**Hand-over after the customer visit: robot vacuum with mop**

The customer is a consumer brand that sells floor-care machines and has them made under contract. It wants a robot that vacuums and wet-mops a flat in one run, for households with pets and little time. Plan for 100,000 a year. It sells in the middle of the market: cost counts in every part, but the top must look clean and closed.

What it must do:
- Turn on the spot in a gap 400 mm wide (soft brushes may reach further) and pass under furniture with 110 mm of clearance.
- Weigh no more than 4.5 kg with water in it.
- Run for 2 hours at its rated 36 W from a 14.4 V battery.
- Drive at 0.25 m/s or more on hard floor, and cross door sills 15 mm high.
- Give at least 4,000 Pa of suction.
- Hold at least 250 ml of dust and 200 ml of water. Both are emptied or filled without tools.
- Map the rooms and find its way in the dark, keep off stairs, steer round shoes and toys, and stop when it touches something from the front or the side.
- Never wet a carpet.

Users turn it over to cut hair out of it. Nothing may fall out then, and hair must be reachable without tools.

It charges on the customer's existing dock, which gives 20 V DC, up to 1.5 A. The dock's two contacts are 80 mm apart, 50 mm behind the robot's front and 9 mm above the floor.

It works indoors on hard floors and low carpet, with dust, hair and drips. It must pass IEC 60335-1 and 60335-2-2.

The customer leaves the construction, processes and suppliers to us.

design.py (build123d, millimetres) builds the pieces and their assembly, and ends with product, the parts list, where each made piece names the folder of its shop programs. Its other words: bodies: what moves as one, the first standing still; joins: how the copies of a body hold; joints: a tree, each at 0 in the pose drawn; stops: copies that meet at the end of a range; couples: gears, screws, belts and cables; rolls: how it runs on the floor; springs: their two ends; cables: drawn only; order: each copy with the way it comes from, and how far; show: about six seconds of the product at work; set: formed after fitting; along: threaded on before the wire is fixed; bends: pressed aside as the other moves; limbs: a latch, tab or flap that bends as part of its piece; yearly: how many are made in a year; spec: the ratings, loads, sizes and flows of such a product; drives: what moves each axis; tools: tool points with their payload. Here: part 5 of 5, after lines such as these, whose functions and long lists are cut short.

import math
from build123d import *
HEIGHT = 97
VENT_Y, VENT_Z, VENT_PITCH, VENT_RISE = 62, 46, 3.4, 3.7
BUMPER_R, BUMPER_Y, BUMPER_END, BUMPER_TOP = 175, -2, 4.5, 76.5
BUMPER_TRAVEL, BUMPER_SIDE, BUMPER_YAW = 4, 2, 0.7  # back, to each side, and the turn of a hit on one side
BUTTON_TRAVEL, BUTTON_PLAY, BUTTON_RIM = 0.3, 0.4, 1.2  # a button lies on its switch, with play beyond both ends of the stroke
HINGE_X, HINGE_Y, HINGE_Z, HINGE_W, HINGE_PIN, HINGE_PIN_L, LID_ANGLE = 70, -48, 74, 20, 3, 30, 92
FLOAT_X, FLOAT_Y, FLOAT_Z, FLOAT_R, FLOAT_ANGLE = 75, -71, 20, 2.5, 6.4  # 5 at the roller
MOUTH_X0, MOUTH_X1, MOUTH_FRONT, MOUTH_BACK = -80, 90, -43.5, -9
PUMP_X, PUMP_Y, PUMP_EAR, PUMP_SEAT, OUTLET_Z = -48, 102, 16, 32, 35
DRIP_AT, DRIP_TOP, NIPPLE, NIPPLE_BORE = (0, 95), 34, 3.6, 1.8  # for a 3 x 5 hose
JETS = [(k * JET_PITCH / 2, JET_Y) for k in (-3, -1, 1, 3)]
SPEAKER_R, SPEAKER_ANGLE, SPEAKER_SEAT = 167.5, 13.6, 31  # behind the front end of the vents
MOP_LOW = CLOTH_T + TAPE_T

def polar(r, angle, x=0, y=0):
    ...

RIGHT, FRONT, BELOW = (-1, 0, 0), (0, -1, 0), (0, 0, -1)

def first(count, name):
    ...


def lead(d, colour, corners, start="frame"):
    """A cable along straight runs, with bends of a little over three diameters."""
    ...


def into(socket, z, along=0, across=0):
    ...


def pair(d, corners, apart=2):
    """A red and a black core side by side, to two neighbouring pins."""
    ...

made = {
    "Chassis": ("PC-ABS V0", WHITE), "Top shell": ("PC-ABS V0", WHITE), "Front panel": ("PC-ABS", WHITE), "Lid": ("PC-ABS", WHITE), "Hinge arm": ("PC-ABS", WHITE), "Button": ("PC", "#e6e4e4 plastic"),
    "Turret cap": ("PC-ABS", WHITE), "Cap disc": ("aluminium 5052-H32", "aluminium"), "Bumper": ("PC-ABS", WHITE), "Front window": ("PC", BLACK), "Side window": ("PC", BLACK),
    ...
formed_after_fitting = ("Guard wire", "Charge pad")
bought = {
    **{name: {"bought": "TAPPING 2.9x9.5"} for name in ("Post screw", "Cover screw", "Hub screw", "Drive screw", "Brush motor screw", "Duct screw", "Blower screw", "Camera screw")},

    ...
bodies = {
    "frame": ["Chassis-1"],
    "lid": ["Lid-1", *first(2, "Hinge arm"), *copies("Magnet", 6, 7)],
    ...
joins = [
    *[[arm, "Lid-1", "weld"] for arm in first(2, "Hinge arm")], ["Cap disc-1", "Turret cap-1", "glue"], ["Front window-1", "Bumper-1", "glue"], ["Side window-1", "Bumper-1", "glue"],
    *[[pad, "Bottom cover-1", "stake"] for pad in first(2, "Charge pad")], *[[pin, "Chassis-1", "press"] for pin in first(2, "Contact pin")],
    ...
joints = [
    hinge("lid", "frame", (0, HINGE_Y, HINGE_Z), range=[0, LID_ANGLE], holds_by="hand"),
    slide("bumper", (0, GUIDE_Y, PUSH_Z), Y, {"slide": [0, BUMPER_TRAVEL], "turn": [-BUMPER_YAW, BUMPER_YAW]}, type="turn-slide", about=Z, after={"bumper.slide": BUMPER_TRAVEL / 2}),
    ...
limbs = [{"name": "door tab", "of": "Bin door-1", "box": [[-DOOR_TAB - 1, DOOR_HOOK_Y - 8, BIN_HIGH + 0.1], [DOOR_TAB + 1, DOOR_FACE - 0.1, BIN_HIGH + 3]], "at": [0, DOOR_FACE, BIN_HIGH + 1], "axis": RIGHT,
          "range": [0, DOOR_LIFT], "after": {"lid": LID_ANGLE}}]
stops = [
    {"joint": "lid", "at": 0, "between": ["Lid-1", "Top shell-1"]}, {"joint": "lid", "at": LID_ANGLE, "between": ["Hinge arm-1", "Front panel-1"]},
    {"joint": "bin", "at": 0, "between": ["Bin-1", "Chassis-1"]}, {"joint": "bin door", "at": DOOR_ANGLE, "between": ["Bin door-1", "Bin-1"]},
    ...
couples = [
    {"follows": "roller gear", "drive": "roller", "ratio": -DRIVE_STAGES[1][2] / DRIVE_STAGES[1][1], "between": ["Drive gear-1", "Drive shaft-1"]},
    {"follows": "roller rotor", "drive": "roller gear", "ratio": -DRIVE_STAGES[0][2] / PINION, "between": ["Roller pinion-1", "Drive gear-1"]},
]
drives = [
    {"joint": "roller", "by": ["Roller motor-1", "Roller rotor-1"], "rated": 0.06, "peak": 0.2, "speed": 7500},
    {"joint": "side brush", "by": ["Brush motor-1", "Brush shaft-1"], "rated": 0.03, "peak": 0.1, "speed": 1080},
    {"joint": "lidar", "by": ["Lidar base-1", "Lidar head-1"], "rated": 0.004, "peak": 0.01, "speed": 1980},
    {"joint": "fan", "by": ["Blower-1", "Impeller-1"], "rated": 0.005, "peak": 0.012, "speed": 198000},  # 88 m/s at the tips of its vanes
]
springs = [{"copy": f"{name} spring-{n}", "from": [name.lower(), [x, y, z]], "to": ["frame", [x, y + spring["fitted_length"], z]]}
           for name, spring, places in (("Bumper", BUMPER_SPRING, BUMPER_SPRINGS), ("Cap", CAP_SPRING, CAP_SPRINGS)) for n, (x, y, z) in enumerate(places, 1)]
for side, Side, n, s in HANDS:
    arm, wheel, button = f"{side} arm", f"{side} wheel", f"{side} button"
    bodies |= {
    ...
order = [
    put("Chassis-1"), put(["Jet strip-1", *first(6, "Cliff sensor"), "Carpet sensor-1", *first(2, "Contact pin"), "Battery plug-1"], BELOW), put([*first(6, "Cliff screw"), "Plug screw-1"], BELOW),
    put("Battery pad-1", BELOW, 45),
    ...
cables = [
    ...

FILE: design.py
    *pair(1.1, [(PUMP_X, PUMP_Y - 7, 48), (PUMP_X, PUMP_Y - 7, 67.5), (-90, PUMP_Y - 7, 67.5), (-105, 60, 67.5), (-105, -54, 67.5), (-66, -54, 67.5), *into("pump", 67.5, across=-1)]),
    *pair(1.1, [(*polar(SPEAKER_R - 7, SPEAKER_ANGLE), VENT_Z + 11), (*polar(SPEAKER_R - 7, SPEAKER_ANGLE), 67.5), (104, 42, 67.5), (85, 8, 64), (-22, 8, 64), (-22, -40, 64), (-38, -46, 64),
                (-44, -54, 68), *into("speaker", 68)], 1.5),
    lead(5, "clear", [(PUMP_X, PUMP_Y + 5, 54), (PUMP_X, PUMP_Y + 5, 69.6), (*DRIP_AT, 69.6), (*DRIP_AT, DRIP_TOP)]),  # no cable but a silicone hose 3 x 5, stretched 6 over each nipple
]

product = {
    "name": "Robot vacuum with mop, Karcher",
    "yearly": 100000,
    "pieces": {**{name: {"folder": name.lower().replace(" ", "_"), "material": material, "finish": finish, **({"set": True} if name in formed_after_fitting else {})}
                  for name, (material, finish) in made.items()}, **bought},
    "bodies": bodies,
    "joins": joins,
    "joints": joints,
    "limbs": limbs,
    "stops": stops,
    "couples": couples,
    "springs": springs,
    "bends": [["Inlet duct-1", "Roller housing-1"], ["Door seal-1", "Bin-1"],  # the bellows' cuff grips the chute and follows it
              *[[tuft, other] for tuft in first(3, "Bristle tuft") for other in ("Guard-1", "Guard skid-1")]],
    "drives": drives,
    "tools": [{"on": "Tank-1", "at": [0, 148, 50], "payload_kg": 0.24}],
    "rolls": {"along": FRONT, "wheels": [["left wheel", "Tyre-1"], ["right wheel", "Tyre-2"], ["caster roller", "Caster roller-1"]]},
    "cables": cables,
    "order": order,
    "show": [
        {"move": {"left button": -BUTTON_TRAVEL}, "seconds": 0.2}, {"move": {"left button": 0, "lidar": 360}, "seconds": 0.4},
        {"move": {"roll": 100, "roller": 450, "side brush": 270, "lidar": 720, "fan": 900, "shutter": 60}, "seconds": 0.65, "steady": True},
        {"move": {"roll": 250, "roller": 1125, "side brush": 675, "lidar": 1260, "fan": 2250, "roller housing": FLOAT_ANGLE}, "seconds": 1, "steady": True},
        {"move": {"roll": 400, "roller": 1800, "side brush": 1080, "lidar": 1800, "fan": 3600, "roller housing": 0}, "seconds": 1, "steady": True},
        {"move": {"bumper.slide": BUMPER_TRAVEL}, "seconds": 0.3}, {"move": {"bumper.slide": 0, "roll": 300, "caster": 180, "lidar": 2160, "shutter": 0}, "seconds": 0.8},
        {"move": {"lid": LID_ANGLE}, "seconds": 1}, {"move": {"bin": 60}, "seconds": 0.8},
    ],
    "spec": {"size": [2 * BUMPER_R, 2 * BUMPER_R, HEIGHT], "grams": 3900, "volts": 14.4, "watts": 36, "run_hours": 2,
             "flows": [{"of": "air", "in": [5, MOUTH_FRONT + 2, 7], "out": [162, VENT_Y, VENT_Z], "open": {"shutter": 60}},
                       {"of": "water", "in": [PUMP_X, 145, OUTLET_Z], "out": [PUMP_X, PUMP_Y + 5, 53]},
                       *[{"of": "water", "in": [*DRIP_AT, DRIP_TOP - 1], "out": [*jet, MOP_LOW + 1]} for jet in JETS]]},
}
